We need a power-driven welding positioner: a table that holds a heavy weldment, turns it, tilts it and raises it, so the welder always works downhand. The customers are shops that build machine frames and bases. Today they turn these over with a crane, which is slow and has hurt people. Plan on 40 a year. It's a middle-priced machine: it has to earn its keep, but nobody is buying it for show.

It must carry 6,000 lb (2,722 kg) with the centre of gravity 12 in off the table face and 12 in off centre. Tilt has to go from flat to at least 120 degrees in three minutes or less. Lift is at least 400 mm, in about a minute. Rotation is endless both ways, from 0.04 rpm to at least 0.8 rpm, with the full off-centre load up to 0.4 rpm. The table should be at least 950 mm across and take 3/4 in T-bolts. Some frames measure 1.7 m across their corners, so give them something to rest on beyond the table, and let them swing clear of floor and machine. Nothing may move if the power fails, or restart by itself when it comes back. The biggest welding sets push 1,500 A through the work, and that must not go through the bearings. Supply is 460 V three-phase, 6 kW. Expect spatter and grinding dust. Keep the machine under 2.6 tonnes so a 3-tonne crane can place it, and it mustn't tip even before it's bolted down.

We're a steel fabricator with lathes and a small mill. We have no boring mill for big welded frames, so any bore cut after welding means hired equipment. At 40 a year there's no money for dies or press tools either.

**Design reasoning**

**What the load asks of each axis**

The payload weighs 26.7 kN. I place the table face 203 mm from the tilt axis, which leaves room for the gear and spindle bearings. The load's centre is then 508 mm out from the axis and 305 mm off the spindle.

- Rotation, table on edge: 26.7 × 0.305 = 8.1 kN m.
- Tilt, worst angle: 26.7 × √(0.508² + 0.305²) = 15.8 kN m.
- Lift: payload plus about 1,620 kg of moving machine, 42.6 kN.

**1. One column behind the work, with a fork**

Two side columns would share the load. They would have to stand outside the swing of a 1.7 m frame, so the tilting beam would grow from 1.08 m to over 1.7 m, and its bending with it. I use one column and a 1.4 m wide carriage whose fork stays below the flat table. The column's face is 1,135 mm from the spindle. The longest rest sweeps 970 mm, so 165 mm remains.

The fork's lower edges rise at 45 degrees, parallel to the table at full tilt. The face then stands about 92 mm clear of them, and wide work turns all round.

**2. Legs, not ballast**

The load's centre moves at most 593 mm forward of the tilt axis. Two splayed legs carry the base plate's toes 758 mm forward, so the load stays 165 mm inside them. Ballast would spend the crane's limit. The legs are 7.94 mm plate rolled to closed-topped tunnels, deepest at the column where bending is greatest.

**3. Column and rollers**

Taken about the lift screw, the overhang makes about 62 kN m. Two roller boxes 416 mm apart in height turn this into about 149 kN each, or 75 kN per roller.

- The column's two flanges are 248 × 19 mm, 240 mm over their faces. Alone they see 62 × 10⁶ / 963,000 = 64 MPa.
- They are 450 HB wear plate, because the rollers run directly on them.
- Each box swivels on pins, so its two rollers share the load.
- Side-offset work puts about 32 kN on the guide rollers at the flange edges: 20.5 kN m over 645 mm.

**4. One screw jack for both lift and tilt**

A hydraulic cylinder could lift this: at 70 bar it needs only an 88 mm bore. But it creeps as it leaks and needs a separate lock. For tilt, a gear sector of 400 mm radius would see 40 kN at its teeth and need its own reducer and brake.

A 2 1/4 in Acme screw of 12.7 mm lead does both jobs, so 40 machines use 80 like jacks from one casting pattern. A single-start worm drives a 40-tooth bronze wheel bolted to the nut. The lead angles are 4.6 degrees at the screw and 5.7 at the worm. Both normally lock at rest, and a spring brake on the worm backs them up.

| | Lift | Tilt |
|---|---|---|
| Motor | 3 hp, 1,750 rpm | 2 hp, 1,160 rpm |
| Screw speed | 9.3 mm/s | 6.1 mm/s |
| Force at 26% efficiency | 63 kN | 63 kN |

With a 44 mm root and 1.37 m between pins, the tilt screw buckles at about 203 kN.

**5. Where the tilt jack pulls**

The lever is 535 mm long. The jack's arm about the tilt axis is 176 mm with the table flat and 302 mm at 135 degrees.

- Flat: 63 × 0.176 = 11.1 kN m, against 8.1 from the load and an estimated 8.8 with the drive's own overhang.
- At 135 degrees: 63 × 0.302 = 19.0 kN m, against 15.4 from the load. That is 51 kN on the screw, an estimated 54 with the cradle.

The 92 mm trunnions run on 50 mm of bronze. The right one takes 73% of the jack's 54 kN and at most 23.5 kN of weight. Added as if in line, that is 63 kN / (92 × 50) = 13.7 MPa, which suits this slow motion.

**6. Rotation: a large last gear**

Without a last gear, the reducer itself would have to give over 8 kN m. A 157-tooth, module 5 gear on a 22-tooth pinion divides that by 7.1, so a stock 5 in worm reducer serves. A 1.5 hp variable-speed gearbox and a V-belt drive it. The whole train gives 0.03 to 1 rpm, with 9.5 kN m up to 0.48 rpm.

The spindle is 110 mm alloy steel in two tapered roller bearings, back to back. At the upper one, 26.7 kN × √(0.45² + 0.305²) m gives about 111 MPa at the worst tilt. The gear is bolted and dowelled directly to the table's hub, so the drive torque bypasses the spindle.

**7. Table and rests**

The 1,067 mm table is a 16 mm plate on bent channels, ribs and a rolled skirt. The channels under its six 22 mm slots make the T-slots. Five 76 × 51 mm tubes are welded on as rests, spanning 1.89 m from side to side. A stub at the centre stands 83 mm above them, so the work must be open there. It has to be bolted on, so that it comes off for closed work.

**8. Welding current**

Four 56 mm copper-graphite brushes run on the gear's ground underside, at about 15 A/cm². Their leads go to the carriage, and three 120 mm² leads go on from a lug there. This path shunts the spindle bearings and trunnions. No cable crosses the rotating joint, so rotation is endless.

**9. Controls and cables**

- A main contactor feeds three reversing starters and stays out until start is pressed.
- Emergency stop, overloads, phase relay and final limits all drop it out. The brakes lose power with their motors.
- A long loop of rubber cord feeds the rotation motor through the tilt.
- Boots and tubes keep grit off the screws.

**How it is made**

- Frames: laser- or flame-cut plate, bent or rolled, then welded. This needs no special dies, and rolled corners save seams.
- Jack case: sand-cast iron, because a worm barrel crosses a hub there. It needs draft, and chills at the thick bolt bosses.
- Covers, pins, hub and spindle: turned. Worms are case-hardened and ground.
- Gear: flame-cut, ground on both sides, milled and hobbed.
- Bought: motors, brakes, reducer, variable-speed gearbox, bearings, worm wheels, screws with nuts, boots and switchgear.
- Welded forks have 3.2 mm a side for shims, so they need no machined inner faces.

**Assembly and service**

1. Weld the column, base plate, legs and feet.
2. Weld the carriage, lower it over the column, and fit roller boxes and guide rollers.
3. Build both jacks, pin them to the carriage with shims, and pin the lift screw to the base.
4. Weld and bore the cradle; fit brushes, reducer, spindle with gear, gearbox and belt.
5. Lay the cradle in the fork, bolt down the caps and pin the tilt screw to the lever.
6. Weld and machine the table, bolt it on and weld on its rests; fit the control box, wire, grease and test.

The gearbox slides in slots to tension or change the belt. Grease nipples serve the jacks, pivots, trunnions and spindle.

**Check against the brief**

| Target | Verdict |
|---|---|
| 2,722 kg, 305 mm off face and centre | Met by calculation on all axes, except that the pinion's side pull of about 22 kN on the reducer's shaft is to be checked with its maker; load test to follow |
| Tilt 120° in 3 min | Met: 135° in 160 s |
| Lift 400 mm in about 1 min | Met: 457 mm in 49 s |
| 0.04 to 0.8 rpm; full load to 0.4 | Met: 0.03 to 1 rpm; full load to 0.48 |
| Table 950 mm, 3/4 in T-bolts | Met: 1,067 mm |
| 1.7 m frames | Met if centred and open in the middle; set 305 mm off, such a frame can touch the column when flat, so the column must move back by more than 850 + 305 − 1,135 = 20 mm, at some cost in roller load. Rests span 1.89 m and pass 318 mm above the floor with the lift down; raise it for deep work |
| Holds without power | To be tested: lift and tilt have brakes, rotation only its worm reducer. The reducer's worm shaft needs a spring brake too, of more than 8,100 / (7.1 × 60) = 19 N m |
| No self-restart | Met: start must be pressed again |
| 1,500 A | Sized for it; brush heating and stray current through the bearings to be tested |
| Spatter and dust | To be tested: the screws are covered, but the table's gear is open below. A fixed guard must close it and the pinion's mesh against hands and grit |
| 460 V, 6 kW | Met with two axes running; all three together come to about 6 kW, to be measured |
| Under 2.6 t | About 2.3 t, estimated; to be weighed |
| No tipping unbolted | Met: 165 mm inside the toes |
| Middle price | Not costed |

Weak spots I accept, except where I name a change:

- The jacks have no safety nut, so thread wear must be inspected. Each needs one that turns with the bronze nut and takes the load, push or pull, if its thread fails; this may lengthen the jack.
- The large gear's teeth are not case-hardened. I estimate 100,000 turns at full off-centre load.
- The flat table normally goes no lower than 1,524 mm, so some work needs a platform. It must have guard rails and stand outside the work's swing.
- Bearing blocks, cheeks, jack ears, screw brackets, lever, drive plate, spindle housing and table hub must be bored after welding, which means hired boring equipment for every machine.

The model that follows still lacks these six changes. I won't release it for building without all of them: the safety nuts, rotation brake, gear guard, railed platform, bolted stub and the column's move.

design.py (build123d, millimetres) builds the pieces and their assembly, and ends with product, the parts list, where each made piece names the folder of its shop programs. Its other words: bodies: what moves as one, the first standing still; joins: how the copies of a body hold; joints: a tree, each at 0 in the pose drawn; stops: copies that meet at the end of a range; loops: pins that close a linkage; couples: gears, screws, belts and cables; followers: pushed along until they touch; cables: drawn only; order: each copy with the way it comes from, and how far; show: about six seconds of the product at work; slings: cloth or cord fast to two bodies; carries: the load of its use; yearly: how many are made in a year; spec: the ratings, loads, sizes and flows of such a product; drives: what moves each axis; tools: tool points with their payload; unit: two parts of one bought reducer or screw. Part 1 of 4:

FILE: design.py
"""P&H WP-6 welding positioner, 6,000 lb: power lift, screw tilt and variable rotation."""
import math
from functools import cache

from build123d import *


# Stock sheet and plate
P2, P3, P5, P6, P8, P10, P13 = 1.9, 3.04, 4.76, 6.35, 7.94, 9.53, 12.7
P16, P19, P25, P51, P76, P152 = 15.88, 19.05, 25.4, 50.8, 76.2, 152.4
PITCH = {5: 0.8, 6: 1, 8: 1.25, 10: 1.5, 12: 1.75, 16: 2, 20: 2.5}
CLEAR = {5: 5.5, 6: 6.6, 8: 9, 10: 11, 12: 13.5, 16: 17.5, 20: 22}
LEAD_IN, CENTRE_DEEP, GREASE_WAY = 1, 4, 10 - PITCH[10]
KEY_IN_SHAFT, KEY_IN_HUB = {6: 3.5, 8: 4}, {6: 2.8, 8: 3.3}  # DIN 6885, by the key's width
HEAD_ROOM, HEAD_DEEP = 14, 8.5  # counterbore for an M8 socket screw
EDGE_BREAK = 0.4  # on the cut edges that a hand meets

# Axes
TILT_Z, TILT_RANGE = 1350, 135
FACE = 203  # tilt axis to table face
LIFT_DOWN, LIFT_UP = 29, 428  # the flat table stands 60 to 78 in high
OVERRUN = 6  # of a screw, from its limit switch to its hard stop

# Column and base
COL_Y, COL_W, COL_D, COL_TOP = 1135, 248, 240, 1830
COL_BACK, COL_MID = COL_Y + COL_D, COL_Y + COL_D / 2
SIDE_X, SIDE_TOP = 99, 1620  # the side plates lie inside the flange edges
LEG_R, LEG_SPLAY, LEG_FALL, LEG_HIGH, LEG_LONG, LEG_NOSE = 76, 17.2, 4.6, 288, 1735, 48
FOOT_SWEEP, FOOT_FALL, FOOT_HIGH, FOOT_LONG, FOOT_NOSE = 15, 19, 266, 335, 57
LEG_ROOT, FOOT_ROOT = (86, COL_Y), (COL_W / 2 + P51, 1288)
LEG_ANCHOR, FOOT_ANCHOR, ANCHOR_D, LIFTING_D = 1905, 455, 22, 60
BASE_EDGE = [(0, 872), (522, -772, 55), (778, -693, 55), (284, 1171), (712, 1262, 70), (640, 1545, 70), (190, 1440)]
LIFT_X, LIFT_Y, LIFT_PIN_Z = -290, 1250, 335

# Carriage
DECK_Z, ROOF_Z = 430, 1075  # upper faces of its bottom and top plates
ARM_OUT = 702
ARM_IN, ARM_X = ARM_OUT - P152, ARM_OUT - P152 / 2
ARM_RISE, ROOF_RISE, DECK_BEND_R, ROOF_BEND_R = 45, 20, 260, 110
WEB_X, WEB_Y, WEB_R = 640, 1125, 160
CHEEK_X, COL_GAP = 168, 2.5
BLOCK_HALF, BLOCK_DEEP, CAP_DEEP, CAP_BOLT_S, CAP_BOLT_X = 98, 84, 66, 70, 44
TRUNNION_D, TRUNNION_END, TRUNNION_LONG, BUSH_D, BUSH_FLANGE, BUSH_LIP = 92, 742, 300, 100, 120, 6
BUSH_LAND = 50  # the trunnion runs on this much of its bush, and so may lie 0.4 degrees out of line
FORK_SHIM, FORK_ROOM = 3, 3.2  # on each side in every welded fork; each pack of shims is made up, from 1 to 5 thick, to suit the weldment
ROLLER_D, ROLLER_BORE, ROLLER_LONG, ROLLER_GAP, ROLLER_PIN_D = 101.6, 69.85, 285, 106, 39.96
SPHERICAL_BORE, SPHERICAL_OD, SPHERICAL_W = 40, 80, 28  # BS2-2208-2RS: sealed, and free to follow its pin by half a degree
BOX_HALF, BOX_HIGH, BOX_FRONT, BOX_PIVOT = CHEEK_X - FORK_ROOM, 190, 114, 50  # front and pivot stand off the column's face
BOX_LOW_Z, BOX_HIGH_Z = 538, 954
PIVOT_D, PIVOT_LONG, PIVOT_HEAD, PIVOT_HEAD_T, PIVOT_BOLT_R, PIVOT_GREASE = 40, 47.5, 76, 10, 29, 38
GUIDE_D, GUIDE_Z, GUIDE_HIGH, GUIDE_COLLAR, GUIDE_THROW = 72, 41, 90, 28, 1  # NUKRE72 followers, set against the flange by their eccentrics
EAR_END, NOTCH_Y = 1325, 1270
TRAY_AT, TRAY_RISE, TRAY_W, TRAY_LONG, TRAY_BACK, TRAY_LIP = (ARM_OUT, 56, 1030), 22, 70, 173, 82, 16  # holds the pendant, behind the plane of the fully tilted table
PENDANT_LONG, PENDANT_HIGH, PENDANT_DEEP, BUTTON_FIRST, BUTTON_PITCH = 222, 84, 78, 50, 37
LUG_X, LUG_Y, LUG_LONG, LUG_HIGH = 470, 1130, 150, 90
WORK_LEADS, STUD_PITCH = 3, 48
LOOP_Y, LOOP_Z, LOOP_R, LOOP_LEG = 1040, 1252, 50, 90
GUSSET_X, STIFFENER_Y, DECK_FRONT, ROOF_FRONT = -275, 935, 925, 1045

# Screw jacks; one design serves tilt and lift
WORM_M, WHEEL_TEETH, WORM_PD, WHEEL_FACE, WHEEL_OD, WORM_PLAY = 5, 40, 50, 40, 213, 0.7
WORM_LEAD, WHEEL_PD = math.pi * WORM_M, WHEEL_TEETH * WORM_M
WORM_HELIX = math.degrees(math.atan(WORM_M / WORM_PD))
WORM_X = -(WHEEL_PD + WORM_PD) / 2
WORM_HALF, WORM_NECK, WORM_COLLAR_Z, WORM_COLLAR, WORM_SEAT, WORM_END, WORM_SHAFT, WORM_KEY = 40, 37, 72, 39, 80, 140, 20, 6
QUILL_D, QUILL_COLLAR, QUILL_END, QUILL_FLOOR, QUILL_RELIEF = 45, 52, 144, 86, (36, 88, 93)  # the worm's hollow end takes the motor's shaft; its keyway runs out in the relief
BALL_OD, BALL_SHOULDER = 75, 67
WORM_BALL, QUILL_BALL = (32, BALL_OD, 20), (QUILL_D, BALL_OD, 16)  # 63/32 and 6009: bore, outside, width
BALL_SEAT, BALL_SPIGOT = BALL_OD + 0.02, BALL_OD - 0.03  # the outer rings slide in their seats
THRUST_BORE, THRUST_OD, THRUST_W = 85, 110, 19  # 51117
COLLAR_Z, HUB_FRONT, HUB_REAR, NUT_FLANGE, WHEEL_BOLT_R, GREASE_Z = 40, 82, -80, 144, 63, -70
CASE_R, CASE_ROOM, CASE_TOP, CASE_FLOOR, CASE_UNDER, CASE_END = 122, 109, 64, -34, -52, -150
CASE_REGISTER, CASE_BOLT_R, CASE_BOSS_R, CASE_WAY = 222, 122, 14, 78
STOP_FACE, STOP_BORE = -100, 60  # a web in the case, behind the nut, on which the tilt screw's washer lands
BARREL_R, BARREL_HALF, BARREL_FLANGE, BARREL_BOLT_R = 50, 105, 63, 53
HUB_X, HUB_Y, JACK_PIVOT, TUBE_BOLT = 72, 54, -110, (55, 36)
COVER_D, COVER_T, BOSS_D, BOSS_TOP, BOSS_SCREW_Z, BOSS_TURN = 266, 18, 120.6, 102, 92, -30
SCREW_D, SCREW_LEAD, SHANK_D, SHANK_LONG = 57.15, 12.7, 40, 50  # 2 1/4 in Acme, 2 threads an inch
MOTOR_FACE, MOTOR_SHAFT, MOTOR_SHAFT_LONG, MOTOR_KEY = 150, 28, 60, 8  # IEC frames 100L and 112M
MOTOR_PILOT, MOTOR_PILOT_HIGH, MOTOR_BOLT_R, MOTOR_FLANGE, MOTOR_FLANGE_T, MOTOR_HOLE = 180, 4, 107.5, 250, 11, 14.5  # IEC flange B5, FF215
TILT_FRAME, LIFT_FRAME = (122, 330), (94, 320)  # 112M and 100L: radius, and length from the flange
CAP_T, ADAPTER_T = 12, 12
BRAKE_D, BRAKE_LONG, BRAKE_BOLT_R, BRAKE_GRIP, BRAKE_DISC, BRAKE_HUB = 102, 43, 45, 34, 77, 20  # size 08; its disc bears on the worm cap
WORM_SEAL, QUILL_SEAL = (47, 28, 7), (62, QUILL_D, 7)  # outside, bore, width
EYE_R, EYE_NECK, EYE_LONG, EYE_BORE, EYE_CROSS, SPRING_PIN_D = 50, 70, 86, 52, 61, 16
PIN_D, STOP_D, STOP_T, STOP_THREAD, STOP_SLEEVE_D = 44.45, 72, 16, 40, 70
THRUST_PLAY, CAP_PLAY = 0.15, 0.2
TILT_X, TILT_PIVOT_Y, TILT_PIVOT_Z = 290, 875, 1240
LIFT_PIVOT_Z = ROOF_Z + 62
TILT_TUBE_D, TILT_TUBE_LONG, LIFT_TUBE_D, LIFT_TUBE_TOP, TUBE_WALL = 88.9, 970, 127, 2075, 3
BOOT_R, BOOT_FOLD, BOOT_TOP, BOOT_FOLDS, BOOT_WALL = 114, 22, 39, 20, 1.5
LIFT_BOOT_R, LIFT_BOOT_FOLD, LIFT_BOOT_FOLDS = 62, 26, 30
CUFF_LONG, CUFF_GRIP = 16, 0.6

# Cradle, measured from the tilt axis
BEAM_HALF, BEAM_END, BEAM_TOP, BEAM_LOW, BEAM_TIP, BEAM_FLAT = 125, 540, 68, -103, -70, 350
BEND_R = 12
BULKHEAD_X = 450
LEVER_R, LEVER_INNER, LEVER_DROP, LEVER_SLOPE, LEVER_W, LEVER_TOP = 535, 440, 23.5, 27.5, 116, 81
KEEPER_R, KEEPER_T = (LEVER_R - LEVER_INNER) / 2, 12  # the keeper's screw stands between the lever's holes, and serves both
DOG_X, DOG_W, DOG_LONG, DOG_DROOP, DOG_TRACK, SWITCH_X = 466, 70, 100, 20, 78, 494
SPINDLE_D, SPINDLE_HEAD, SPINDLE_HEAD_T, SPINDLE_BLEND, SPINDLE_THREAD, SPINDLE_TAB = 110, 160, 22, 4, 90, 10
HOUSING_D, HOUSING_BORE, HOUSING_ROOM, HOUSING_TOP, HOUSING_STEP, HOUSING_LOW, CUP_PRESS = 200, 127, 154, 72, -10, -118, 0.04
UPPER_TAPER, LOWER_TAPER = (SPINDLE_D, 170, 38, 29), (SPINDLE_THREAD, 140, 32, 24)  # 32022 X and 32018 X, back to back: bore, outside, width, cup
SHIELD_T, TAB_WASHER_T, LOCK_NUT_D, LOCK_NUT_T = 0.5, 1.75, 120, 16  # their sealing rings, MB18 and KM18
DRIVE_Y, DRIVE_T, DRIVE_RIGHT, DRIVE_LEFT, DRIVE_TOP, DRIVE_LOW = -182, 18, -90, -440, 60, -195  # the reducer's foot stands at DRIVE_Y, on a shim
GEAR_M, GEAR_TEETH, PINION_TEETH, GEAR_PLAY, PINION_AT = 5, 157, 22, 0.3, -122
GEAR_Z, GEAR_T = 77, 49.8
PINION_FACE, PINION_BORE, PINION_KEY, PINION_KEY_LONG = 55, 57.15, 12.7, 50.8
REDUCER_Z, REDUCER_CD, REDUCER_RATIO, REDUCER_BOLT = -51, 127, 60, (48, 88)
REDUCER_FOOT, REDUCER_FOOT_T, REDUCER_DOWEL = (80, 106), 20, 20
VARIATOR_X, VARIATOR_Z, VARIATOR_DROP, VARIATOR_RATIO = -276, -350, 202, 5.2
VARIATOR_HALF, VARIATOR_FRONT, VARIATOR_BACK, VARIATOR_TOP = 88, -135, 110, 128
VARIATOR_BOLTS = [(x, z) for x in (-62, 62) for z in (45, -65)]
BELT_X, BIG_PULLEY, SMALL_PULLEY, PULLEY_W, PULLEY_BORE, PULLEY_KEY = -438, 190, 115, 26, 25.4, 6.35
BELT_SLOT, BELT_TAKE_UP, BELT_SLACK = 14.5, 38, 33  # the variator slides down to tension the belt (30 of centres), and up to change it (25)
GUARD_X, GUARD_W, GUARD_BIG, GUARD_SMALL = -470, 65, 113, 87
BRUSH_D, BRUSH_LONG, BRUSHES, BRUSH_PITCH, BRUSH_POCKET = 56, 40, 4, 62, 45  # 15 A/cm2 at 1,500 A
HOLDER_W, HOLDER_T, HOLDER_HIGH, HOLDER_FLOOR, HOLDER_WAY, SPRING_POCKET = 254, 69.85, 88, 16, 18, 38

# Table
TABLE_D, SLOTS, SLOT_W, SLOT_IN, SLOT_TURN, CENTRE_D = 1067, 6, 22, 60, 40, 50.8  # T-slots for 3/4 in bolts
CHANNEL_W, CHANNEL_DEEP, CHANNEL_OUT = 50.5, 28, 526
SKIRT_R, SKIRT_DEEP = 520, 94
TABLE_HUB_D, TABLE_BOLT_R, GEAR_HOLE_R, GEAR_HOLE_D = 264, 102, 290, 140  # the bolts stand in line with the slots, where the fixture leaves all six open
RIB_RELIEF = 4  # the ribs stand clear of the gear
BAR_W, BAR_H, BAR_TURN, BAR_LENGTHS = 76.2, 50.8, 5, (1220, 775, 632)
STUB_D, STUB_WALL, STUB_HIGH = 165.1, 6.35, 134

# Controls
CABINET_Y, CABINET_Z, CABINET_W, CABINET_H, CABINET_D = 800, 850, 380, 380, 170
CABINET_BOLT = (140, 165)
SWITCH_ARM, SWITCH_ROLLER, SWITCH_BODY, SWITCH_OFFSET, SWITCH_PRESS = 70, 24, 56, 28, 8  # each lever is clamped on its shaft, and set to trip at that press
TERMINAL_BOX_LONG = 152
SWITCH_HOLES = [(SWITCH_OFFSET + 14, -45), (SWITCH_OFFSET + 42, -95)]


def sin(a):
    return math.sin(math.radians(a))


def cos(a):
    return math.cos(math.radians(a))


def tan(a):
    return math.tan(math.radians(a))


def polar(r, a):
    return r * cos(a), r * sin(a)


def arm_point(s, n):
    """y and z of a point s along the trunnion bearing's split and n toward its cap."""
    return s * cos(ARM_RISE) - n * sin(ARM_RISE), TILT_Z + s * sin(ARM_RISE) + n * cos(ARM_RISE)


# Sizes that follow from those above
X, Y, Z = Vector(1, 0, 0), Vector(0, 1, 0), Vector(0, 0, 1)
UP = (Align.CENTER, Align.CENTER, Align.MIN)
DOWN = (Align.CENTER, Align.CENTER, Align.MAX)
CUT = Mode.SUBTRACT
BLOCK_TOP = DECK_Z - P13 - LIFT_DOWN - OVERRUN  # the carriage's lower hard stop
ARM_FOOT, ARM_HEAD = arm_point(-BLOCK_HALF, -BLOCK_DEEP), arm_point(BLOCK_HALF, -BLOCK_DEEP)
DECK_KNEE = ARM_FOOT[0] + (ARM_FOOT[1] - DECK_Z) / tan(ARM_RISE)
ROOF_KNEE = ARM_HEAD[0] + (ARM_HEAD[1] - ROOF_Z + P13) / tan(ROOF_RISE)
LEVER_PIN = Vector(TILT_X, -LEVER_R * cos(LEVER_DROP), TILT_Z - LEVER_R * sin(LEVER_DROP))
TILT_PIVOT = Vector(TILT_X, TILT_PIVOT_Y, TILT_PIVOT_Z)
TILT_WAY = (LEVER_PIN - TILT_PIVOT).normalized()
TILT_REACH = (LEVER_PIN - TILT_PIVOT).length + JACK_PIVOT  # from the worm wheel to the lever pin
TILT_SPAN = (LEVER_PIN - TILT_PIVOT).length
PIVOT_R, PIVOT_DROP = math.hypot(TILT_PIVOT_Y, TILT_Z - TILT_PIVOT_Z), math.degrees(math.atan((TILT_Z - TILT_PIVOT_Z) / TILT_PIVOT_Y))
TILT_STROKE = TILT_SPAN - math.dist(polar(LEVER_R, 180 + LEVER_DROP + TILT_RANGE), polar(PIVOT_R, -PIVOT_DROP))
TILT_STOPS = [180 - LEVER_DROP - PIVOT_DROP - math.degrees(math.acos((LEVER_R ** 2 + PIVOT_R ** 2 - span ** 2) / (2 * LEVER_R * PIVOT_R)))
              for span in (TILT_SPAN + OVERRUN, TILT_SPAN - TILT_STROKE - OVERRUN)]
STOP_SLEEVE_LONG = round(TILT_REACH - TILT_STROKE - OVERRUN - EYE_LONG - BOSS_TOP, 1)
TILT_SCREW_LONG = TILT_REACH - EYE_LONG - STOP_FACE + OVERRUN
LIFT_SCREW_LONG = LIFT_PIVOT_Z - JACK_PIVOT + BOSS_TOP + LIFT_UP + OVERRUN - LIFT_PIN_Z - EYE_LONG
LIFT_TUBE_LONG = LIFT_TUBE_TOP - (LIFT_PIVOT_Z - JACK_PIVOT + CASE_TOP + COVER_T)
EAR_X = HUB_X + FORK_ROOM
RIB_X = TILT_X + EAR_X + (P25 - P13) / 2
BRUSH_X, BRUSH_Y = [BRUSH_PITCH * (k - (BRUSHES - 1) / 2) for k in range(BRUSHES)], BEAM_HALF + HOLDER_T / 2
DRIVE_BACK, VARIATOR_Y = DRIVE_Y + P3 + DRIVE_T, -BEAM_HALF - P19 - VARIATOR_BACK
TABLE_UNDER = FACE - P16
GEAR_TOP = GEAR_Z + GEAR_T
TABLE_HUB_T = TABLE_UNDER - GEAR_TOP
UPPER_SEAT, LOWER_SEAT = GEAR_Z - SHIELD_T - UPPER_TAPER[2], HOUSING_LOW + LOWER_TAPER[2]
LOCK_NUT_Z = HOUSING_LOW - SHIELD_T - TAB_WASHER_T
SPINDLE_NECK, SPINDLE_END = HOUSING_LOW + 4, LOCK_NUT_Z - LOCK_NUT_T - 3
PINION_X, PINION_Y = polar(GEAR_M * (GEAR_TEETH + PINION_TEETH) / 2, PINION_AT)
BELT_TOP, BELT_LOW = Vector(0, PINION_Y - REDUCER_CD, REDUCER_Z), Vector(0, VARIATOR_Y, VARIATOR_Z)
BELT_SPAN = (BELT_LOW - BELT_TOP).length
GUARD_WAY = BELT_LOW - Z * BELT_TAKE_UP / 2 - BELT_TOP  # the guard has room for the small pulley over the whole take-up
GUARD_SPAN, GUARD_TURN = GUARD_WAY.length, math.degrees(math.atan2(GUARD_WAY.Z, GUARD_WAY.Y))
GUARD_TAPER = math.degrees(math.asin((GUARD_BIG - GUARD_SMALL) / GUARD_SPAN))
GUARD_SIDE = GUARD_SPAN * cos(GUARD_TAPER)


# ---------------------------------------------------------------- sketches and features that recur

def outline(*corners):
    """A face through corners (x, y), or (x, y, radius) where they are rounded."""
    ends, edges = [], []
    for before, here, after in zip(corners[-1:] + corners[:-1], corners, corners[1:] + corners[:1]):
        p = Vector(*here[:2])
        if len(here) == 2:
            ends.append((p, p))
            continue
        a, b = (Vector(*before[:2]) - p).normalized(), (Vector(*after[:2]) - p).normalized()
        half = a.get_angle(b) / 2
        ends.append((p + a * here[2] / tan(half), p + b * here[2] / tan(half)))
        edges.append(Edge.make_three_point_arc(ends[-1][0], p + (a + b).normalized() * here[2] * (1 / sin(half) - 1), ends[-1][1]))
    edges += [Edge.make_line(a[1], b[0]) for a, b in zip(ends, ends[1:] + ends[:1]) if (a[1] - b[0]).length > 1e-6]
    return facing_up(edges)


def facing_up(edges):
    face = Face(Wire(edges))
    return face if face.normal_at().Z > 0 else -face


def symmetric(half):
    """Corners of the right half, followed by their mirror images."""
    return [*half, *((-c[0], *c[1:]) for c in half[::-1] if c[0])]


def rounded(x0, y0, x1, y1, r):
    return outline((x0, y0, r), (x1, y0, r), (x1, y1, r), (x0, y1, r))


def disc(d, x=0, y=0):
    return Face(Wire.make_circle(d / 2, Plane((x, y, 0))))


def oval(big, small, span):
    """Two circles on the x axis, span apart, and their tangents."""
    a = 90 - math.degrees(math.asin((big - small) / span))
    p, q = Vector(*polar(big, a)), Vector(span, 0) + Vector(*polar(small, a))
    p2, q2 = Vector(p.X, -p.Y), Vector(q.X, -q.Y)
    return facing_up([Edge.make_three_point_arc(p, (-big, 0), p2), Edge.make_line(p2, q2), Edge.make_three_point_arc(q2, (span + small, 0), q), Edge.make_line(q, p)])


def profile(*corners):
    """A half section through corners (radius, z), to be revolved about z."""
    return Plane.XZ * outline(*corners)


def stepped(outside, inside=(), edge=LEAD_IN):
    """Half section of a turned piece. outside and inside: (diameter, from z, to z), rising; its free edges are chamfered."""
    def side(steps, way):
        points = []
        for k, (d, z0, z1) in enumerate(steps):
            r = d / 2
            for z, other, into in ((z0, k - 1, 1), (z1, k + 1, -1)):
                free = not 0 <= other < len(steps) or way * (d - steps[other][0]) > 3 * edge
                points += [(r - way * edge, z), (r, z + into * edge)][::into] if free and edge and d else [(r, z)]
        return points
    return profile(*side(outside, 1), *side(inside or [(0, outside[0][1], outside[-1][2])], -1)[::-1])


def teeth(module, count, play, helix=0):
    """Involute teeth of 20 degrees, the first on the x axis, with the root fillets that a hob leaves."""
    pitch, pressure, involute = module * count / 2 / cos(helix), math.atan(tan(20) / cos(helix)), lambda a: math.tan(a) - a
    base, root, tip, blend = pitch * math.cos(pressure), pitch - 1.25 * module, pitch + module, module * (0.256 + 4.3 / count)
    half = lambda r: math.degrees((math.pi * module / 2 - play) / cos(helix) / (2 * pitch) + involute(pressure) - involute(math.acos(min(base / r, 1))))
    foot, floor, step = max(base, root + blend), half(root) + math.degrees(blend / root), 360 / count
    radii, edges = [foot, (foot + pitch) / 2, pitch, pitch + module / 2, tip], []
    for a in (k * step for k in range(count)):
        for way in (-1, 1):
            flank, heel = [Vector(*polar(r, a + way * half(r))) for r in radii], polar(root + blend, a + way * half(root + blend))
            edges += [Edge.make_three_point_arc(*flank[:3]), Edge.make_three_point_arc(*flank[2:])] if count < 100 else [Edge.make_three_point_arc(*flank[::2])]
            edges += [Edge.make_tangent_arc(polar(root, a + way * floor), polar(1, a + way * (floor - 90)), heel)] + ([Edge.make_line(heel, flank[0])] if root + blend < base else [])
        edges.append(Edge.make_three_point_arc(*(polar(tip, a + way * half(tip)) for way in (-1, 0, 1))))
        edges.append(Edge.make_three_point_arc(*(polar(root, a + b) for b in (floor, step / 2, step - floor))))
    return facing_up(edges)


def k_factor(t, r):
    return 0.38 if r <= t else 0.43 if r <= 3 * t else 0.5


def allowance(t, angle, r):
    return math.radians(abs(angle)) * (r + k_factor(t, r) * t)


def bent(flat, t, bends):
    """A flat blank, bent about lines along x. bends: (y where it starts, +1 or -1 for the side that swings, angle, inside radius)."""
    strip = lambda y0, y1: (flat & outline((-4000, y0), (4000, y0), (4000, y1), (-4000, y1))).faces()
    starts = {way: sorted((b for b in bends if b[1] == way), key=lambda b: way * b[0]) for way in (1, -1)}
    solids = [Solid.extrude(f, Z * t) for f in strip(*(starts[way][0][0] if starts[way] else 4000 * way for way in (-1, 1)))]
    for way, row in starts.items():
        place = Location()
        for (y, _, angle, r), following in zip(row, [b[0] for b in row[1:]] + [4000 * way]):
            long, height = allowance(t, angle, r), t + r if angle > 0 else -r
            turn = lambda a: Pos(0, y, height) * Rot(way * a, 0, 0) * Pos(0, -y, -height)
            cross = lambda box: Face(Wire.make_polygon([(box.min.X, y, 0), (box.max.X, y, 0), (box.max.X, y, t), (box.min.X, y, t)]))
            for zone in strip(y, y + way * long):
                box = zone.bounding_box()
                if abs(zone.area - box.size.X * long) < 1:
                    solids.append(place * Solid.revolve(cross(box), abs(angle), Axis((0, y, height), X * way * angle)))
                else:  # its ends run aslant through the bend
                    cuts = [(zone & Edge.make_line((-4000, v := y + way * long * min(max(k / 16, 1e-6), 1 - 1e-6)), (4000, v))).bounding_box() for k in range(17)]
                    solids.append(place * Solid.make_loft([turn(angle * k / 16) * cross(b).outer_wire() for k, b in enumerate(cuts)]))
            place = place * turn(angle) * Pos(0, -way * long, 0)
            solids += [place * Solid.extrude(f, Z * t) for f in strip(y + way * long, following)]
    return solids[0].fuse(*solids[1:]).clean()


def tapped(d, depth=None):
    """A tapped hole at each open location, through or blind."""
    Hole(d / 2, depth) if depth is None else Cylinder(d / 2, depth, align=DOWN, mode=CUT)
    if depth:
        Cylinder(round(d - PITCH[d], 1) / 2, depth + 3 * PITCH[d], align=DOWN, mode=CUT)


def bored(d, depth):
    """A bore with its lead-in at each open location."""
    Cylinder(d / 2, depth, align=DOWN, mode=CUT)
    Cone(d / 2, d / 2 + LEAD_IN, LEAD_IN, align=DOWN, mode=CUT)


def keyway(bore, key, long):
    """Through a hub, on its +x side."""
    Box(bore / 2 + key / 2 + 0.1, key, long, align=(Align.MIN, Align.CENTER, Align.CENTER), mode=CUT)


def keyseat(d, key, z, long):
    """In a shaft along z, on its +x side."""
    extrude(Plane.YZ.offset(d / 2 - KEY_IN_SHAFT.get(key, key / 2)) * rounded(-key / 2, z - long / 2, key / 2, z + long / 2, key / 2), key, mode=CUT)


def centre_hole(z, way):
    """In the end of a shaft that is turned against the tailstock."""
    revolve(profile((0, z), (CENTRE_DEEP * tan(30), z), (0, z - way * CENTRE_DEEP)), Axis.Z, mode=CUT)


def at(origin, x=X, z=Z):
    return Plane(origin, x_dir=x, z_dir=z).location


def ring(r, count, start=0, z=0):
    return [(*polar(r, start + 360 * k / count), z) for k in range(count)]


def four(x, y, z=0):
    return [(i * x, j * y, z) for i in (-1, 1) for j in (-1, 1)]


def plate(face, t):
    with BuildPart() as part:
        extrude(face, t)
    return part.part


def break_edges(part, *ends):
    """Chamfers the edges of a piece's lowest face (0), its highest face (-1), or both."""
    faces = part.faces().filter_by(Plane.XY).sort_by(Axis.Z)
    chamfer([edge for end in ends for edge in faces[end].edges()], EDGE_BREAK)


def turned(outside, inside=(), edge=LEAD_IN):
    with BuildPart() as part:
        revolve(stepped(outside, inside, edge), Axis.Z)
    return part.part


def mirrored(piece):
    with BuildPart() as part:
        add(piece)
        mirror(about=Plane.YZ, mode=Mode.REPLACE)
    return part.part


# ---------------------------------------------------------------- base and column

class Limb:
    """A leg or foot: a plate rolled to a round-topped tunnel that falls toward its slanted nose."""

    def __init__(self, root, heading, wall, fall, high, long, nose):
        self.way, self.root = Vector(*polar(1, heading)), Vector(*root)
        along = self.way * cos(fall) - Z * sin(fall)
        up = self.way * sin(fall) + Z * cos(fall)
        self.frame = Plane(self.root + Z * high - up * LEG_R - along.cross(up) * LEG_R, x_dir=along, z_dir=along.cross(up))
        crown = self.root + self.way * long + Z * (high - long * tan(fall))
        self.ends = [(self.root, wall, max), (crown, self.way * sin(nose) + Z * cos(nose), min)]
        self.nose_long, self.nose_round = (crown.Z - P13) / sin(nose), LEG_R / sin(nose - fall)
        slope = Z * sin(nose) - self.way * cos(nose)
        self.nose = at(crown - slope * self.nose_long, slope.cross(self.ends[1][1]), self.ends[1][1])
        self.bends = [(0, 1, 180, LEG_R - P8)]

    def flat(self):
        rolled, world = allowance(P8, 180, LEG_R - P8), self.frame.from_local_coords

        def reach(end, a, down=0):
            point, normal, pick = end
            return pick((point - world((0, r * sin(a) - down, LEG_R - r * cos(a)))).dot(normal) / self.frame.x_dir.dot(normal) for r in (LEG_R, LEG_R - P8))

        def sole(end, a):
            height = lambda down: world((reach(end, a, down), -down, 0)).Z - P13
            down = height(0) / (height(0) - height(1))
            return reach(end, a, down), rolled + down if a else -down

        edges = [Edge.make_line(*(sole(end, a) for end in self.ends)) for a in (0, 180)]
        for end in self.ends:
            curve = [(reach(end, 180 * k / 16), rolled * k / 16) for k in range(17)]
            edges += [Edge.make_three_point_arc(*curve[k:k + 3]) for k in range(0, 16, 2)]
            edges += [Edge.make_line(sole(end, 0), curve[0]), Edge.make_line(sole(end, 180), curve[-1])]
        return facing_up(edges)

    def nose_flat(self):
        curve = [(LEG_R * cos(a), self.nose_long - self.nose_round * (1 - sin(a))) for a in range(0, 181, 15)]
        edges = [Edge.make_three_point_arc(*curve[k:k + 3]) for k in range(0, 12, 2)]
        edges += Wire.make_polygon([curve[-1], (-LEG_R, 0), (LEG_R, 0), curve[0]], close=False).edges()
        return facing_up(edges) - disc(LIFTING_D, 0, self.nose_long / 2)


LEG = Limb(LEG_ROOT, LEG_SPLAY - 90, Y, LEG_FALL, LEG_HIGH, LEG_LONG, LEG_NOSE)
FOOT = Limb(FOOT_ROOT, FOOT_SWEEP, X, FOOT_FALL, FOOT_HIGH, FOOT_LONG, FOOT_NOSE)


def base_flat():
    anchors = [LEG.root + LEG.way * LEG_ANCHOR, FOOT.root + FOOT.way * FOOT_ANCHOR]
    return outline(*symmetric(BASE_EDGE)) - [disc(ANCHOR_D, side * p.X, p.Y) for p in anchors for side in (-1, 1)]


@cache
def make_base_plate():
    with BuildPart() as part:
        extrude(base_flat(), P13)
        break_edges(part, -1)
    return part.part


@cache
def make_right_leg():
    with BuildPart() as part:
        add(bent(LEG.flat(), P8, LEG.bends))
    return part.part


@cache
def make_left_leg():
    return mirrored(make_right_leg())


@cache
def make_right_foot():
    with BuildPart() as part:
        add(bent(FOOT.flat(), P8, FOOT.bends))
    return part.part


@cache
def make_left_foot():
    return mirrored(make_right_foot())


@cache
def make_leg_nose():
    return plate(LEG.nose_flat(), P8)


@cache
def make_foot_nose():
    return plate(FOOT.nose_flat(), P8)


def flange_flat(stock=0):
    """stock: what stands on each edge until it is ground."""
    return outline(*symmetric([(COL_W / 2 + stock, 0), (COL_W / 2 + stock, COL_TOP - P13)]))


@cache
def make_column_flange():
    with BuildPart() as part:
        extrude(flange_flat(), P19)
        break_edges(part, 0, -1)
    return part.part


def column_flat(top):
    return outline(*symmetric([(COL_D / 2 - P19, 0), (COL_D / 2 - P19, top - P13)]))


def column_plate(top, t):
    """Stands between the flanges; only its top edge is free."""
    with BuildPart() as part:
        extrude(column_flat(top), t)
        chamfer(part.edges().filter_by(Axis.X).group_by(Axis.Y)[-1], EDGE_BREAK)
    return part.part


@cache
def make_column_web():
    return column_plate(COL_TOP, P13)


@cache
def make_column_side():
    return column_plate(SIDE_TOP, P10)


def foot_block_flat():
    return outline(*symmetric([(COL_D / 2, 0), (COL_D / 2, BLOCK_TOP - P13)]))


@cache
def make_foot_block():
    with BuildPart() as part:
        extrude(foot_block_flat(), P51)
        break_edges(part, 0, -1)
    return part.part


@cache
def make_screw_bracket():
    root = -FOOT_ROOT[0] - LIFT_X
    with BuildPart() as part:
        extrude(outline((root, 46), (-50, 46, 12), (-50, -98, 12), (root, -56)), P19)
        with Locations((0, 0, P19)):
            bored(PIN_D, P19)
        with Locations((0, -KEEPER_R, P19)):
            tapped(10)
    return part.part


@cache
def make_lift_dog():
    """Works a lift limit switch."""
    return plate(rounded(-20, -15, 20, 15, 4), P19)


# ---------------------------------------------------------------- carriage

def arm_flat(knee, rise, inside, radius, tip, body):
    """The blank of a U-shaped plate whose two arms are bent up. radius: that of the face on the web; tip: the arms' length beyond the knee."""
    start = knee + radius * tan(rise / 2)
    end = start - allowance(P13, rise, inside) - tip + radius * tan(rise / 2)
    face = outline(*symmetric([*body[0], (ARM_IN, end), (ARM_OUT, end), *body[1]]))
    face -= rounded(-COL_W / 2 - COL_GAP, COL_Y - COL_GAP, COL_W / 2 + COL_GAP, COL_BACK + COL_GAP, 1)
    return face - disc(140, LIFT_X, LIFT_Y), [(start, -1, rise, inside)]


def arm_plate(flat, bends):
    """That blank with its edges broken, and then its arms rolled up."""
    (y, _, rise, inside), = bends
    with BuildPart() as blank:
        extrude(flat, P13)
        break_edges(blank, 0, -1)
    long, centre = allowance(P13, rise, inside), Vector(0, y, P13 + inside)
    station = lambda share: Plane.XZ.offset(share * long - y)
    roll = lambda share: Pos(centre) * Rot(-rise * share, 0, 0) * Pos(Y * share * long - centre)
    section = lambda edge, face, over: outline(*symmetric([(face, -over), (edge, EDGE_BREAK), (edge, P13 - EDGE_BREAK), (face, P13 + over)]))

    def between_arms(share):
        edge, _, face = sorted(v.X for v in (blank.part & station(share)).vertices() if v.X > 0)[:3]
        return roll(share) * station(share).location * section(edge, 2 * face - edge, EDGE_BREAK)

    gaps, axis = [between_arms(k / 16) for k in range(17)], Axis(centre, -X)
    gap = Solid.make_loft([face.outer_wire() for face in gaps]) if gaps[-1].area > gaps[0].area + 1 else Solid.revolve(gaps[0], rise, axis)
    knees = Solid.revolve(station(0) * section(ARM_OUT, ARM_OUT - EDGE_BREAK, 0), rise, axis) - gap
    return blank.part.split(station(0), Keep.BOTTOM).fuse(*knees.solids(), *(roll(1) * arm for arm in blank.part.split(station(1), Keep.TOP))).clean()


def deck_flat():
    tip = math.dist(ARM_FOOT, (DECK_KNEE, DECK_Z)) + BLOCK_DEEP - 20
    return arm_flat(DECK_KNEE, ARM_RISE, DECK_BEND_R, DECK_BEND_R, tip, ([(ARM_IN, DECK_FRONT, 330)], [(ARM_OUT, 965), (430, 1420, 40)]))


def roof_flat():
    tip = math.dist(ARM_HEAD, (ROOF_KNEE, ROOF_Z - P13))
    return arm_flat(ROOF_KNEE, ROOF_RISE, ROOF_BEND_R, ROOF_BEND_R + P13, tip, ([(ARM_IN, ROOF_FRONT, 60)], [(ARM_OUT, 1000), (420, 1495, 40)]))


def switch_screws(place, side):
    return [place * at((x, side * SWITCH_BODY / 2, z), X, Y * side) for x, z in SWITCH_HOLES]


def tilt_switch(roller, lean):
    """A switch inside the near arm whose lever leans forward to its roller."""
    way = Vector(0, -cos(lean), sin(lean))
    return at(Vector(SWITCH_X, roller.Y, roller.Z + TILT_Z) - way * SWITCH_ARM, -X, way)


# The front dog ends the tilt and the rear one levels the table. Each switch: its place, and the side that its screws enter from
DOGS = [Pos(DOG_X, -BEAM_HALF, -8) * Rot(180 + DOG_DROOP, 0, 0) * Pos(0, 0, -P10), Pos(DOG_X, BEAM_HALF, 0)]
SWITCH_Z, SWITCH_Y = ROOF_Z + SWITCH_BODY / 2, 1185
LIFT_SWITCHES = [(at((side * (SIDE_X + 5), SWITCH_Y, SWITCH_Z), X * side, Y), -side) for side in (1, -1)]
TILT_SWITCHES = [(tilt_switch((Rot(TILT_RANGE, 0, 0) * DOGS[0] * Pos(0, DOG_TRACK, P10 + SWITCH_ROLLER / 2 - SWITCH_PRESS)).position, 20), 1),
                 (tilt_switch((DOGS[1] * Pos(0, DOG_TRACK, -SWITCH_ROLLER / 2)).position, 20), -1)]
SWITCHES = LIFT_SWITCHES + TILT_SWITCHES
TERMINAL_BOX = at((ARM_IN, *ARM_FOOT), X, (0, sin(ARM_RISE), cos(ARM_RISE))) * Pos(0, 140 + TERMINAL_BOX_LONG / 2, 0)
TERMINAL_BOX_SCREWS = [Pos(18, side * 55, 4) for side in (-1, 1)]
TERMINAL_BOX_GLANDS = [at((x, TERMINAL_BOX_LONG / 2 + 14, 24), X, Y) for x in (-43, -26, -9)]


@cache
def make_bottom_plate():
    with BuildPart() as part:
        add(arm_plate(*deck_flat()))
        with Locations([Pos(0, 0, P13 - DECK_Z) * TERMINAL_BOX * place for place in TERMINAL_BOX_SCREWS]):
            Cylinder(3, 20, align=DOWN, mode=CUT)
    return part.part


@cache
def make_top_plate():
    with BuildPart() as part:
        add(arm_plate(*roof_flat()))
        with Locations([(s.position.X, s.position.Y, P13) for switch in LIFT_SWITCHES for s in switch_screws(*switch)]):
            tapped(6)
    return part.part


def web_flat():
    """x is height, y runs back along the arm and round the corner."""
    start, top = WEB_Y - WEB_R, ROOF_Z - P13
    end = start + allowance(P13, 90, WEB_R) + WEB_X - P13 - WEB_R - CHEEK_X - P25
    corners = [ARM_FOOT, (DECK_KNEE, DECK_Z, DECK_BEND_R), (end, DECK_Z), (end, top), (ROOF_KNEE, top, ROOF_BEND_R + P13), ARM_HEAD]
    return outline(*((c[1], c[0], *c[2:]) for c in corners)), [(start, 1, 90, WEB_R)]


@cache
def make_right_web():
    flat, bends = web_flat()
    with BuildPart() as part:
        add(bent(flat, P13, bends))
    return part.part


@cache
def make_left_web():
    return mirrored(make_right_web())


BOX_PIVOTS = [(COL_Y - BOX_PIVOT, BOX_LOW_Z), (COL_BACK + BOX_PIVOT, BOX_HIGH_Z)]


def pivot_seat(x, y):
    with Locations((x, y, P25)):
        bored(PIVOT_D, P25)
        with Locations((0, PIVOT_BOLT_R), (0, -PIVOT_BOLT_R)):
            tapped(8)


def cheek_flat():
    top = ROOF_Z - P13
    return outline((1035, DECK_Z), (NOTCH_Y, DECK_Z), (NOTCH_Y, DECK_Z + GUIDE_HIGH, 15), (1416, DECK_Z + GUIDE_HIGH), (1480, 830, 200), (1480, top), (WEB_Y, top), (WEB_Y, 680, 30), (1035, 630, 20))


@cache
def make_cheek():
    with BuildPart() as part:
        extrude(cheek_flat(), P25)
        break_edges(part, 0, -1)
        for y, z in BOX_PIVOTS:
            pivot_seat(y, z)
    return part.part


@cache
def make_gusset():
    return plate(outline((0, 0), (0, 180), (-12, 180), (-130, 12), (-130, 0)), P10)


@cache
def make_stiffener():
    return plate(outline(*symmetric([(350, 0), (350, -12), (150, -36)])), P13)


BLOCK_THREAD, SEAT_CHAMFER = 38, 3
BEARING_BOLTS = [at((s, 0, P152 / 2 + x), X, -Y) for s, x, _ in four(CAP_BOLT_S, CAP_BOLT_X)]


def bearing_half(deep):
    """Half of a trunnion bearing: x along its split, z along its bore."""
    with BuildPart() as part:
        extrude(outline(*symmetric([(BLOCK_HALF, 0), (BLOCK_HALF, deep)])) - disc(BUSH_D), P152)
        chamfer([e for e in part.edges().filter_by(GeomType.LINE) if e.center().Y > deep / 4], EDGE_BREAK)
        chamfer(part.edges().filter_by(GeomType.CIRCLE), SEAT_CHAMFER)
    return part.part


@cache
def make_bearing_block():
    with BuildPart() as part:
        add(bearing_half(BLOCK_DEEP))
        with Locations(BEARING_BOLTS):
            tapped(20, BLOCK_THREAD)
    return part.part


@cache
def make_bearing_cap():
    with BuildPart() as part:
        add(bearing_half(CAP_DEEP))
        with Locations(BEARING_BOLTS):
            Hole(CLEAR[20] / 2)
        with Locations(at((0, CAP_DEEP, P152 / 2), X, Y)):
            tapped(10)
    return part.part


@cache
def make_trunnion_bush():
    near, far = (P152 - BUSH_LAND) / 2, (P152 + BUSH_LAND) / 2
    with BuildPart() as part:
        revolve(stepped([(BUSH_FLANGE, -BUSH_LIP, 0), (BUSH_D + 0.04, 0, P152)], [(TRUNNION_D + 1, -BUSH_LIP, near), (TRUNNION_D, near, far), (TRUNNION_D + 1, far, P152)], 0.5), Axis.Z)
        with Locations(at((0, BUSH_D / 2, P152 / 2), X, Y)):
            Cylinder(3, 10, align=DOWN, mode=CUT)  # grease way
    return part.part


@cache
def make_trunnion_shim():
    """Cut from the sheet that leaves the welded cradle about 1 of end float."""
    return plate(disc(BUSH_FLANGE) - disc(TRUNNION_D + 1), P3)


ROLLER_PIN_SEAT, SPHERICAL_SEAT = ROLLER_PIN_D - 0.05, SPHERICAL_OD - 0.05
ROLLER_AT = [(BOX_PIVOT - ROLLER_D / 2, side * ROLLER_GAP / 2) for side in (-1, 1)]


@cache
def make_box_side():
    """x points at the column from the pivot, on which the box swivels so that its two rollers share the load."""
    with BuildPart() as part:
        extrude(outline((BOX_PIVOT - BOX_FRONT + P10, -BOX_HIGH / 2), (46, -BOX_HIGH / 2, 12), (46, BOX_HIGH / 2, 12), (BOX_PIVOT - BOX_FRONT + P10, BOX_HIGH / 2)), P19)
        with Locations((0, 0, P19)):
            bored(PIVOT_D, P19)
            with Locations(ROLLER_AT):
                bored(ROLLER_PIN_SEAT, P19)
    return part.part


@cache
def make_box_face():
    with BuildPart() as part:
        Box(2 * BOX_HALF, BOX_HIGH, P10, align=UP)
    return part.part


@cache
def make_roller():
    end, seat = ROLLER_LONG / 2, ROLLER_LONG / 2 - SPHERICAL_W
    return turned([(ROLLER_D, -end, end)], [(SPHERICAL_SEAT, -end, -seat), (ROLLER_BORE, -seat, seat), (SPHERICAL_SEAT, seat, end)], 0.5)


@cache
def make_roller_pin():
    return turned([(ROLLER_PIN_D, -BOX_HALF, BOX_HALF)])


PIVOT_OUTLET = at((PIVOT_D / 2, 0, -PIVOT_GREASE), Y, X)


@cache
def make_pivot_pin():
    """A grease way leads from the nipple in its head to its journal."""
    with BuildPart() as part:
        revolve(stepped([(PIVOT_D - 0.05, -PIVOT_LONG, 0), (PIVOT_HEAD, 0, PIVOT_HEAD_T)]), Axis.Z)
        with Locations((0, PIVOT_BOLT_R), (0, -PIVOT_BOLT_R)):
            Hole(CLEAR[8] / 2)
        with Locations((0, 0, PIVOT_HEAD_T)):
            tapped(10, 14)
            Cylinder(GREASE_WAY / 2, PIVOT_HEAD_T + PIVOT_GREASE + 3, align=DOWN, mode=CUT)
        with Locations(PIVOT_OUTLET):
            Cylinder(2, PIVOT_D / 2, align=DOWN, mode=CUT)
    return part.part


@cache
def make_guide_lug():
    inner, top = COL_GAP + 1 - GUIDE_D / 2, GUIDE_HIGH - GUIDE_Z
    with BuildPart() as part:
        extrude(outline((inner, -GUIDE_Z), (85, -GUIDE_Z), (85, 20 - GUIDE_Z), (40, top), (inner, top, 10)), P25)
        with Locations((0, -GUIDE_THROW, P25)):
            bored(GUIDE_COLLAR, P25)
    return part.part


def tilt_ear_flat():
    low, front, rear = ROOF_Z - TILT_PIVOT_Z, 1050 - TILT_PIVOT_Y, EAR_END - TILT_PIVOT_Y
    return outline((front, low), (rear, low), (rear, low + 40), (130, 46, 120), (-46, 46, 44), (-46, -25, 25), (95, -92, 120))


@cache
def make_tilt_ear():
    with BuildPart() as part:
        extrude(tilt_ear_flat(), P25)
        break_edges(part, 0, -1)
        pivot_seat(0, 0)
    return part.part


@cache
def make_lift_ear():
    low, half = ROOF_Z - LIFT_PIVOT_Z, EAR_END - LIFT_Y
    with BuildPart() as part:
        extrude(outline((-half, low), (half, low), (42, 46, 35), (-42, 46, 35)), P25)
        pivot_seat(0, 0)
    return part.part


def ear_rib_flat():
    web, top = WEB_Y + P13, ROOF_Z - P13
    return outline((web, DECK_Z), (web + 40, DECK_Z), (EAR_END, top - 40), (EAR_END, top), (web, top))


@cache
def make_ear_rib():
    """Carries a jack's outer ear down into the web."""
    with BuildPart() as part:
        extrude(ear_rib_flat(), P13)
        break_edges(part, 0, -1)
    return part.part


def pendant_tray_flat():
    """x runs along the tray; y crosses it, from its lip to its back."""
    start, bend = TRAY_W / 2 - 2 * P3, allowance(P3, 90, P3)
    back, lip = (start + bend + high - 2 * P3 for high in (TRAY_BACK, TRAY_LIP))
    return outline((0, -lip), (TRAY_LONG, -lip, 5), (TRAY_LONG, back, 5), (0, back)), [(way * start, way, 90, P3) for way in (1, -1)]


@cache
def make_pendant_tray():
    flat, bends = pendant_tray_flat()
    with BuildPart() as part:
        add(bent(flat, P3, bends))
    return part.part


@cache
def make_tray_end():
    return plate(outline(*symmetric([(TRAY_W / 2, 0, 2 * P3), (TRAY_W / 2, TRAY_BACK, 2)])), P3)


@cache
def make_work_lug():
    """Takes the welder's return leads."""
    return plate(outline((0, 0), (LUG_LONG, 0), (LUG_LONG, LUG_HIGH, 6), (0, LUG_HIGH, 6)), P13)

@cache
def make_lifting_loop():
    with BuildPart() as part:
        with BuildLine() as path:
            Line((LOOP_R, -LOOP_LEG), (LOOP_R, 0))
            CenterArc((0, 0), LOOP_R, 0, 180)
            Line((-LOOP_R, 0), (-LOOP_R, -LOOP_LEG))
        with BuildSketch(Plane((LOOP_R, -LOOP_LEG, 0), z_dir=Y)):
            Circle(P16 / 2)
        sweep(path=path.line)
    return part.part


@cache
def make_switch_shelf():
    """x and y are the switch's x and z."""
    root, tip = SWITCH_X - WEB_X + P13, SWITCH_OFFSET + SWITCH_BODY
    with BuildPart() as part:
        extrude(outline((root, -108), (tip, -108, 6), (tip, -32, 6), (root, -32)), P10)
        with Locations(SWITCH_HOLES):
            tapped(6)
    return part.part


# ---------------------------------------------------------------- screw jack: z along the screw, the worm along y

CAST_DRAFT, CAST_STOCK, PAD_END, RELIEF_D, RELIEF_HALF = 1.5, 3, -58, 79, 60
THRUST_FLOOR, REGISTER_DEEP, PIVOT_DEEP = -WHEEL_FACE / 2 - THRUST_W, 11, 24
CASE_BOLTS = ring(CASE_BOLT_R, 6, 30, CASE_TOP)
BARREL_ENDS = [at((WORM_X, side * BARREL_HALF, 0), X, Y * side) for side in (-1, 1)]
BARREL_BOLTS = ring(BARREL_BOLT_R, 4, 45)
BOSS_SCREWS = [Rot(0, 0, BOSS_TURN) * at((0, side * BOSS_D / 2, BOSS_SCREW_Z), X, Y * side) for side in (-1, 1)]
COVER_NIPPLE, NUT_NIPPLE = Pos(-WHEEL_PD / 2 + 5, 0, CASE_TOP + COVER_T), at((0, HUB_Y, GREASE_Z), X, Y)  # over the mesh, and at the groove of the nut
SPOT_FACE = 20
JACK_PIVOTS = [at((side * HUB_X, 0, JACK_PIVOT), Z * side, X * side) for side in (-1, 1)]


def case_body(stock=0):
    """The outside of the jack case, drafted from the plane of the worm; stock stands on its machined faces."""
    top, lean, end = CASE_TOP + stock, tan(CAST_DRAFT), BARREL_HALF + stock
    with BuildPart() as part:
        revolve(profile((0, CASE_UNDER), (CASE_R + CASE_UNDER * lean, CASE_UNDER, 12), (CASE_R, 0), (CASE_R - top * lean, top), (0, top)), Axis.Z)
        for x, y, _ in CASE_BOLTS:
            add(Pos(x, y) * Solid.revolve(profile((0, -CASE_BOSS_R), (CASE_BOSS_R / 2, -CASE_BOSS_R), (CASE_BOSS_R, 0), (CASE_BOSS_R - top * lean, top), (0, top)), 360, Axis.Z))
        half = [(0, end + stock), (BARREL_FLANGE, end + stock), (BARREL_FLANGE, BARREL_HALF - 22), (BARREL_R, BARREL_HALF - 32, 8)]
        barrel = at((WORM_X, 0, 0), -X, Y) * Solid.revolve(profile(*half, *((r, -z, *more) for r, z, *more in half[::-1])), 360, Axis.Z)
        drafted = outline(*symmetric([(end, -70), (end + 70 * lean, 0), (end, 70)]))
        add(barrel & Solid.extrude(Plane.YZ * drafted, X * 2 * WORM_X) if stock else barrel)
        low, flare = CASE_END - stock, (CASE_UNDER - CASE_END) * lean
        hub = lambda more, z: Pos(0, 0, z) * rounded(-HUB_X + 6 - more, -HUB_Y - more, HUB_X - 6 + more, HUB_Y + more, 10)
        loft([hub(0, low), hub(flare - 0.2, CASE_UNDER - 6), hub(flare + 1.5, CASE_UNDER - 1.7), hub(flare + 7, CASE_UNDER + 0.5)], ruled=True)
        pad = lambda more, z, wide: Pos(0, 0, z) * outline(*symmetric([(HUB_X + more, -wide), (HUB_X + more, wide)]))
        loft([pad(CAST_STOCK, low, 30), pad(CAST_STOCK + flare, CASE_UNDER + 2, 30 + flare)], ruled=True)
    return part.part


def case_room(stock=0):
    """What the core leaves."""
    low, top, seat, end = CASE_END - stock, CASE_TOP + stock, BALL_SEAT / 2 - stock, BARREL_HALF + 2 * stock + 1
    half = [(0, end), (seat, end), (seat, RELIEF_HALF + 2 + stock), (RELIEF_D / 2, RELIEF_HALF)]
    with BuildPart() as part:
        under, over, blend = STOP_FACE - stock, HUB_REAR - 2 + stock, [stock] * bool(stock)
        web = [(CASE_WAY / 2, under, *blend), (STOP_BORE / 2 - stock, under), (STOP_BORE / 2 - stock, over), (CASE_WAY / 2, over, *blend)]
        revolve(profile((0, low), (CASE_WAY / 2, low), *web, (CASE_WAY / 2, CASE_FLOOR), (CASE_ROOM, CASE_FLOOR, 6), (CASE_ROOM, top), (0, top)), Axis.Z)
        add(at((WORM_X, 0, 0), -X, Y) * Solid.revolve(profile(*half, *((r, -z) for r, z in half[::-1])), 360, Axis.Z))
    return part.part


@cache
def make_jack_case():
    with BuildPart() as part:
        add(case_body())
        add(case_room(), mode=CUT)
        with Locations((0, 0, CASE_TOP)):
            Cylinder(CASE_REGISTER / 2, REGISTER_DEEP, align=DOWN, mode=CUT)
        with Locations((0, 0, THRUST_FLOOR)):
            Cylinder(THRUST_OD / 2 + 0.1, 10, align=UP, mode=CUT)
            bored(THRUST_BORE, THRUST_FLOOR - HUB_REAR + 2)
        with Locations([(side * (HUB_X + 10), 0, PAD_END) for side in (-1, 1)]):
            Box(20, 100, 100, align=DOWN, mode=CUT)
        with Locations([(0, side * HUB_Y, CASE_END) for side in (-1, 1)]):
            Box(2 * HUB_X, EDGE_BREAK / cos(45), EDGE_BREAK / cos(45), rotation=(45, 0, 0), mode=CUT)  # breaks the two edges that stand over the tube's flange
        with Locations(CASE_BOLTS):
            tapped(10, 16)
        with Locations(BARREL_ENDS):
            Cylinder(BARREL_FLANGE + 1, CAST_STOCK, align=UP, mode=CUT)
            bored(BALL_SEAT, 2)
            with Locations(BARREL_BOLTS):
                tapped(8, 15)
        with Locations(JACK_PIVOTS):
            bored(PIVOT_D, PIVOT_DEEP)
        with Locations([at(p, X, -Z) for p in four(*TUBE_BOLT, CASE_END)]):
            tapped(8, 18)
        with Locations(NUT_NIPPLE):
            Cylinder(SPOT_FACE / 2, 8, align=UP, mode=CUT)
            Cylinder(5, HUB_Y, align=DOWN, mode=CUT)
    return part.part


@cache
def make_jack_cover():
    low, seat, top = CASE_TOP - 9, COLLAR_Z + THRUST_W + THRUST_PLAY, CASE_TOP + COVER_T
    with BuildPart() as part:
        revolve(stepped([(CASE_REGISTER - 0.1, low, CASE_TOP), (COVER_D, CASE_TOP, top), (BOSS_D, top, BOSS_TOP)],
                        [(THRUST_OD + 0.2, low, seat), (THRUST_BORE, seat, HUB_FRONT + 2), (SCREW_D + 2, HUB_FRONT + 2, BOSS_TOP)]), Axis.Z)
        with Locations(CASE_BOLTS):
            Hole(CLEAR[10] / 2)
        with Locations(BOSS_SCREWS):
            tapped(8, 18)
        with Locations(COVER_NIPPLE):
            tapped(10)
    return part.part


WORM_ROOT, WORM_TIP = WORM_PD / 2 - 1.25 * WORM_M, WORM_PD / 2 + WORM_M
WORM_JOURNAL, QUILL_JOURNAL, WORM_STUB, QUILL_BORE = WORM_BALL[0] + 0.012, QUILL_D + 0.012, WORM_SHAFT + 0.015, MOTOR_SHAFT + 0.02
WORM_SEAT_END, QUILL_SEAT_END, WORM_SHOULDER = WORM_SEAT + WORM_BALL[2], WORM_SEAT + QUILL_BALL[2], BARREL_HALF + CAP_T + 1
WORM_KEY_Z, WORM_KEY_LONG = WORM_SHOULDER + BRAKE_HUB / 2, 16
WORM_GAP = WORM_LEAD / 2 + 0.3 - 2.5 * WORM_M * tan(20)  # width of its groove's floor


def worm_blank(stock=0):
    """The motor's end points to -z and the brake's to +z. stock: what the bore is left under size for grinding."""
    return stepped([(QUILL_JOURNAL, -QUILL_END, -WORM_SEAT), (QUILL_COLLAR, -WORM_SEAT, -WORM_COLLAR_Z), (WORM_NECK, -WORM_COLLAR_Z, -WORM_HALF), (2 * WORM_TIP, -WORM_HALF, WORM_HALF),
                    (WORM_NECK, WORM_HALF, WORM_COLLAR_Z), (WORM_COLLAR, WORM_COLLAR_Z, WORM_SEAT), (WORM_JOURNAL, WORM_SEAT, WORM_SEAT_END), (WORM_SEAL[1], WORM_SEAT_END, WORM_SHOULDER), (WORM_STUB, WORM_SHOULDER, WORM_END)],
                   [(QUILL_BORE - stock, -QUILL_END, -QUILL_FLOOR), (0, -QUILL_FLOOR, WORM_END)], 0.5)


@cache
def make_worm():
    deep = WORM_TIP - WORM_ROOT + 1
    wide = WORM_GAP / 2 + deep * tan(20)
    gap = profile((WORM_ROOT, -WORM_GAP / 2), (WORM_ROOT + deep, -wide), (WORM_ROOT + deep, wide), (WORM_ROOT, WORM_GAP / 2))
    turn = Solid.sweep(gap, Wire([Edge.make_helix(WORM_LEAD, WORM_LEAD, WORM_PD / 2)]), is_frenet=True)
    with BuildPart() as part:
        revolve(Rot(0, 0, 90) * worm_blank(), Axis.Z)
        for k in range(-3, 3):
            add(Pos(0, 0, k * WORM_LEAD) * turn, mode=CUT)
        keyseat(WORM_SHAFT, WORM_KEY, WORM_KEY_Z, WORM_KEY_LONG)
        relief, inner, outer = QUILL_RELIEF
        with Locations((0, 0, -outer)):
            Cylinder(relief / 2, outer - inner, align=UP, mode=CUT)
        with Locations((0, 0, -QUILL_END)):
            Box(MOTOR_SHAFT / 2 + KEY_IN_HUB[MOTOR_KEY], MOTOR_KEY, QUILL_END - outer, align=(Align.MIN, Align.CENTER, Align.MIN), mode=CUT)
        centre_hole(WORM_END, 1)
    return part.part


BRAKE_BOLTS = ring(BRAKE_BOLT_R, 3)


def seal_seat(low, seal, top):
    """The bore of a cap whose spigot bears on a bearing's outer ring, and which holds a lip seal."""
    outside, bore, wide = seal
    return [(BALL_SHOULDER, low, 0), (outside, 0, wide), (bore + 2, wide, top)]


@cache
def make_worm_cap():
    """Its outer face is left bare for the brake's disc."""
    low = WORM_SEAT_END + CAP_PLAY - BARREL_HALF
    with BuildPart() as part:
        revolve(stepped([(BALL_SPIGOT, low, 0), (2 * BARREL_FLANGE, 0, CAP_T)], seal_seat(low, WORM_SEAL, CAP_T), 0.5), Axis.Z)
        with Locations([(x, y, CAP_T) for x, y, _ in BARREL_BOLTS]):
            CounterBoreHole(CLEAR[8] / 2, HEAD_ROOM / 2, HEAD_DEEP)
        with Locations(BRAKE_BOLTS):
            tapped(5)
    return part.part


ADAPTER_LONG = MOTOR_FACE - BARREL_HALF
ADAPTER_FLOOR = ADAPTER_LONG - MOTOR_PILOT_HIGH - 0.5
MOTOR_BOLTS = ring(MOTOR_BOLT_R, 4, 45)


@cache
def make_motor_adapter():
    low, end = QUILL_SEAT_END - BARREL_HALF, ADAPTER_LONG
    with BuildPart() as part:
        revolve(stepped([(BALL_SPIGOT, low, 0), (2 * BARREL_FLANGE, 0, end - ADAPTER_T), (MOTOR_FLANGE, end - ADAPTER_T, end)],
                        [*seal_seat(low, QUILL_SEAL, ADAPTER_FLOOR), (MOTOR_PILOT + 0.05, ADAPTER_FLOOR, end)], 0.5), Axis.Z)
        with Locations([(x, y, ADAPTER_FLOOR) for x, y, _ in BARREL_BOLTS]):
            CounterBoreHole(CLEAR[8] / 2, HEAD_ROOM / 2, HEAD_DEEP)
        with Locations(MOTOR_BOLTS):
            tapped(12)
    return part.part


EYE_NIPPLE = at((0, -EYE_R, P76 / 2), X, -Y)
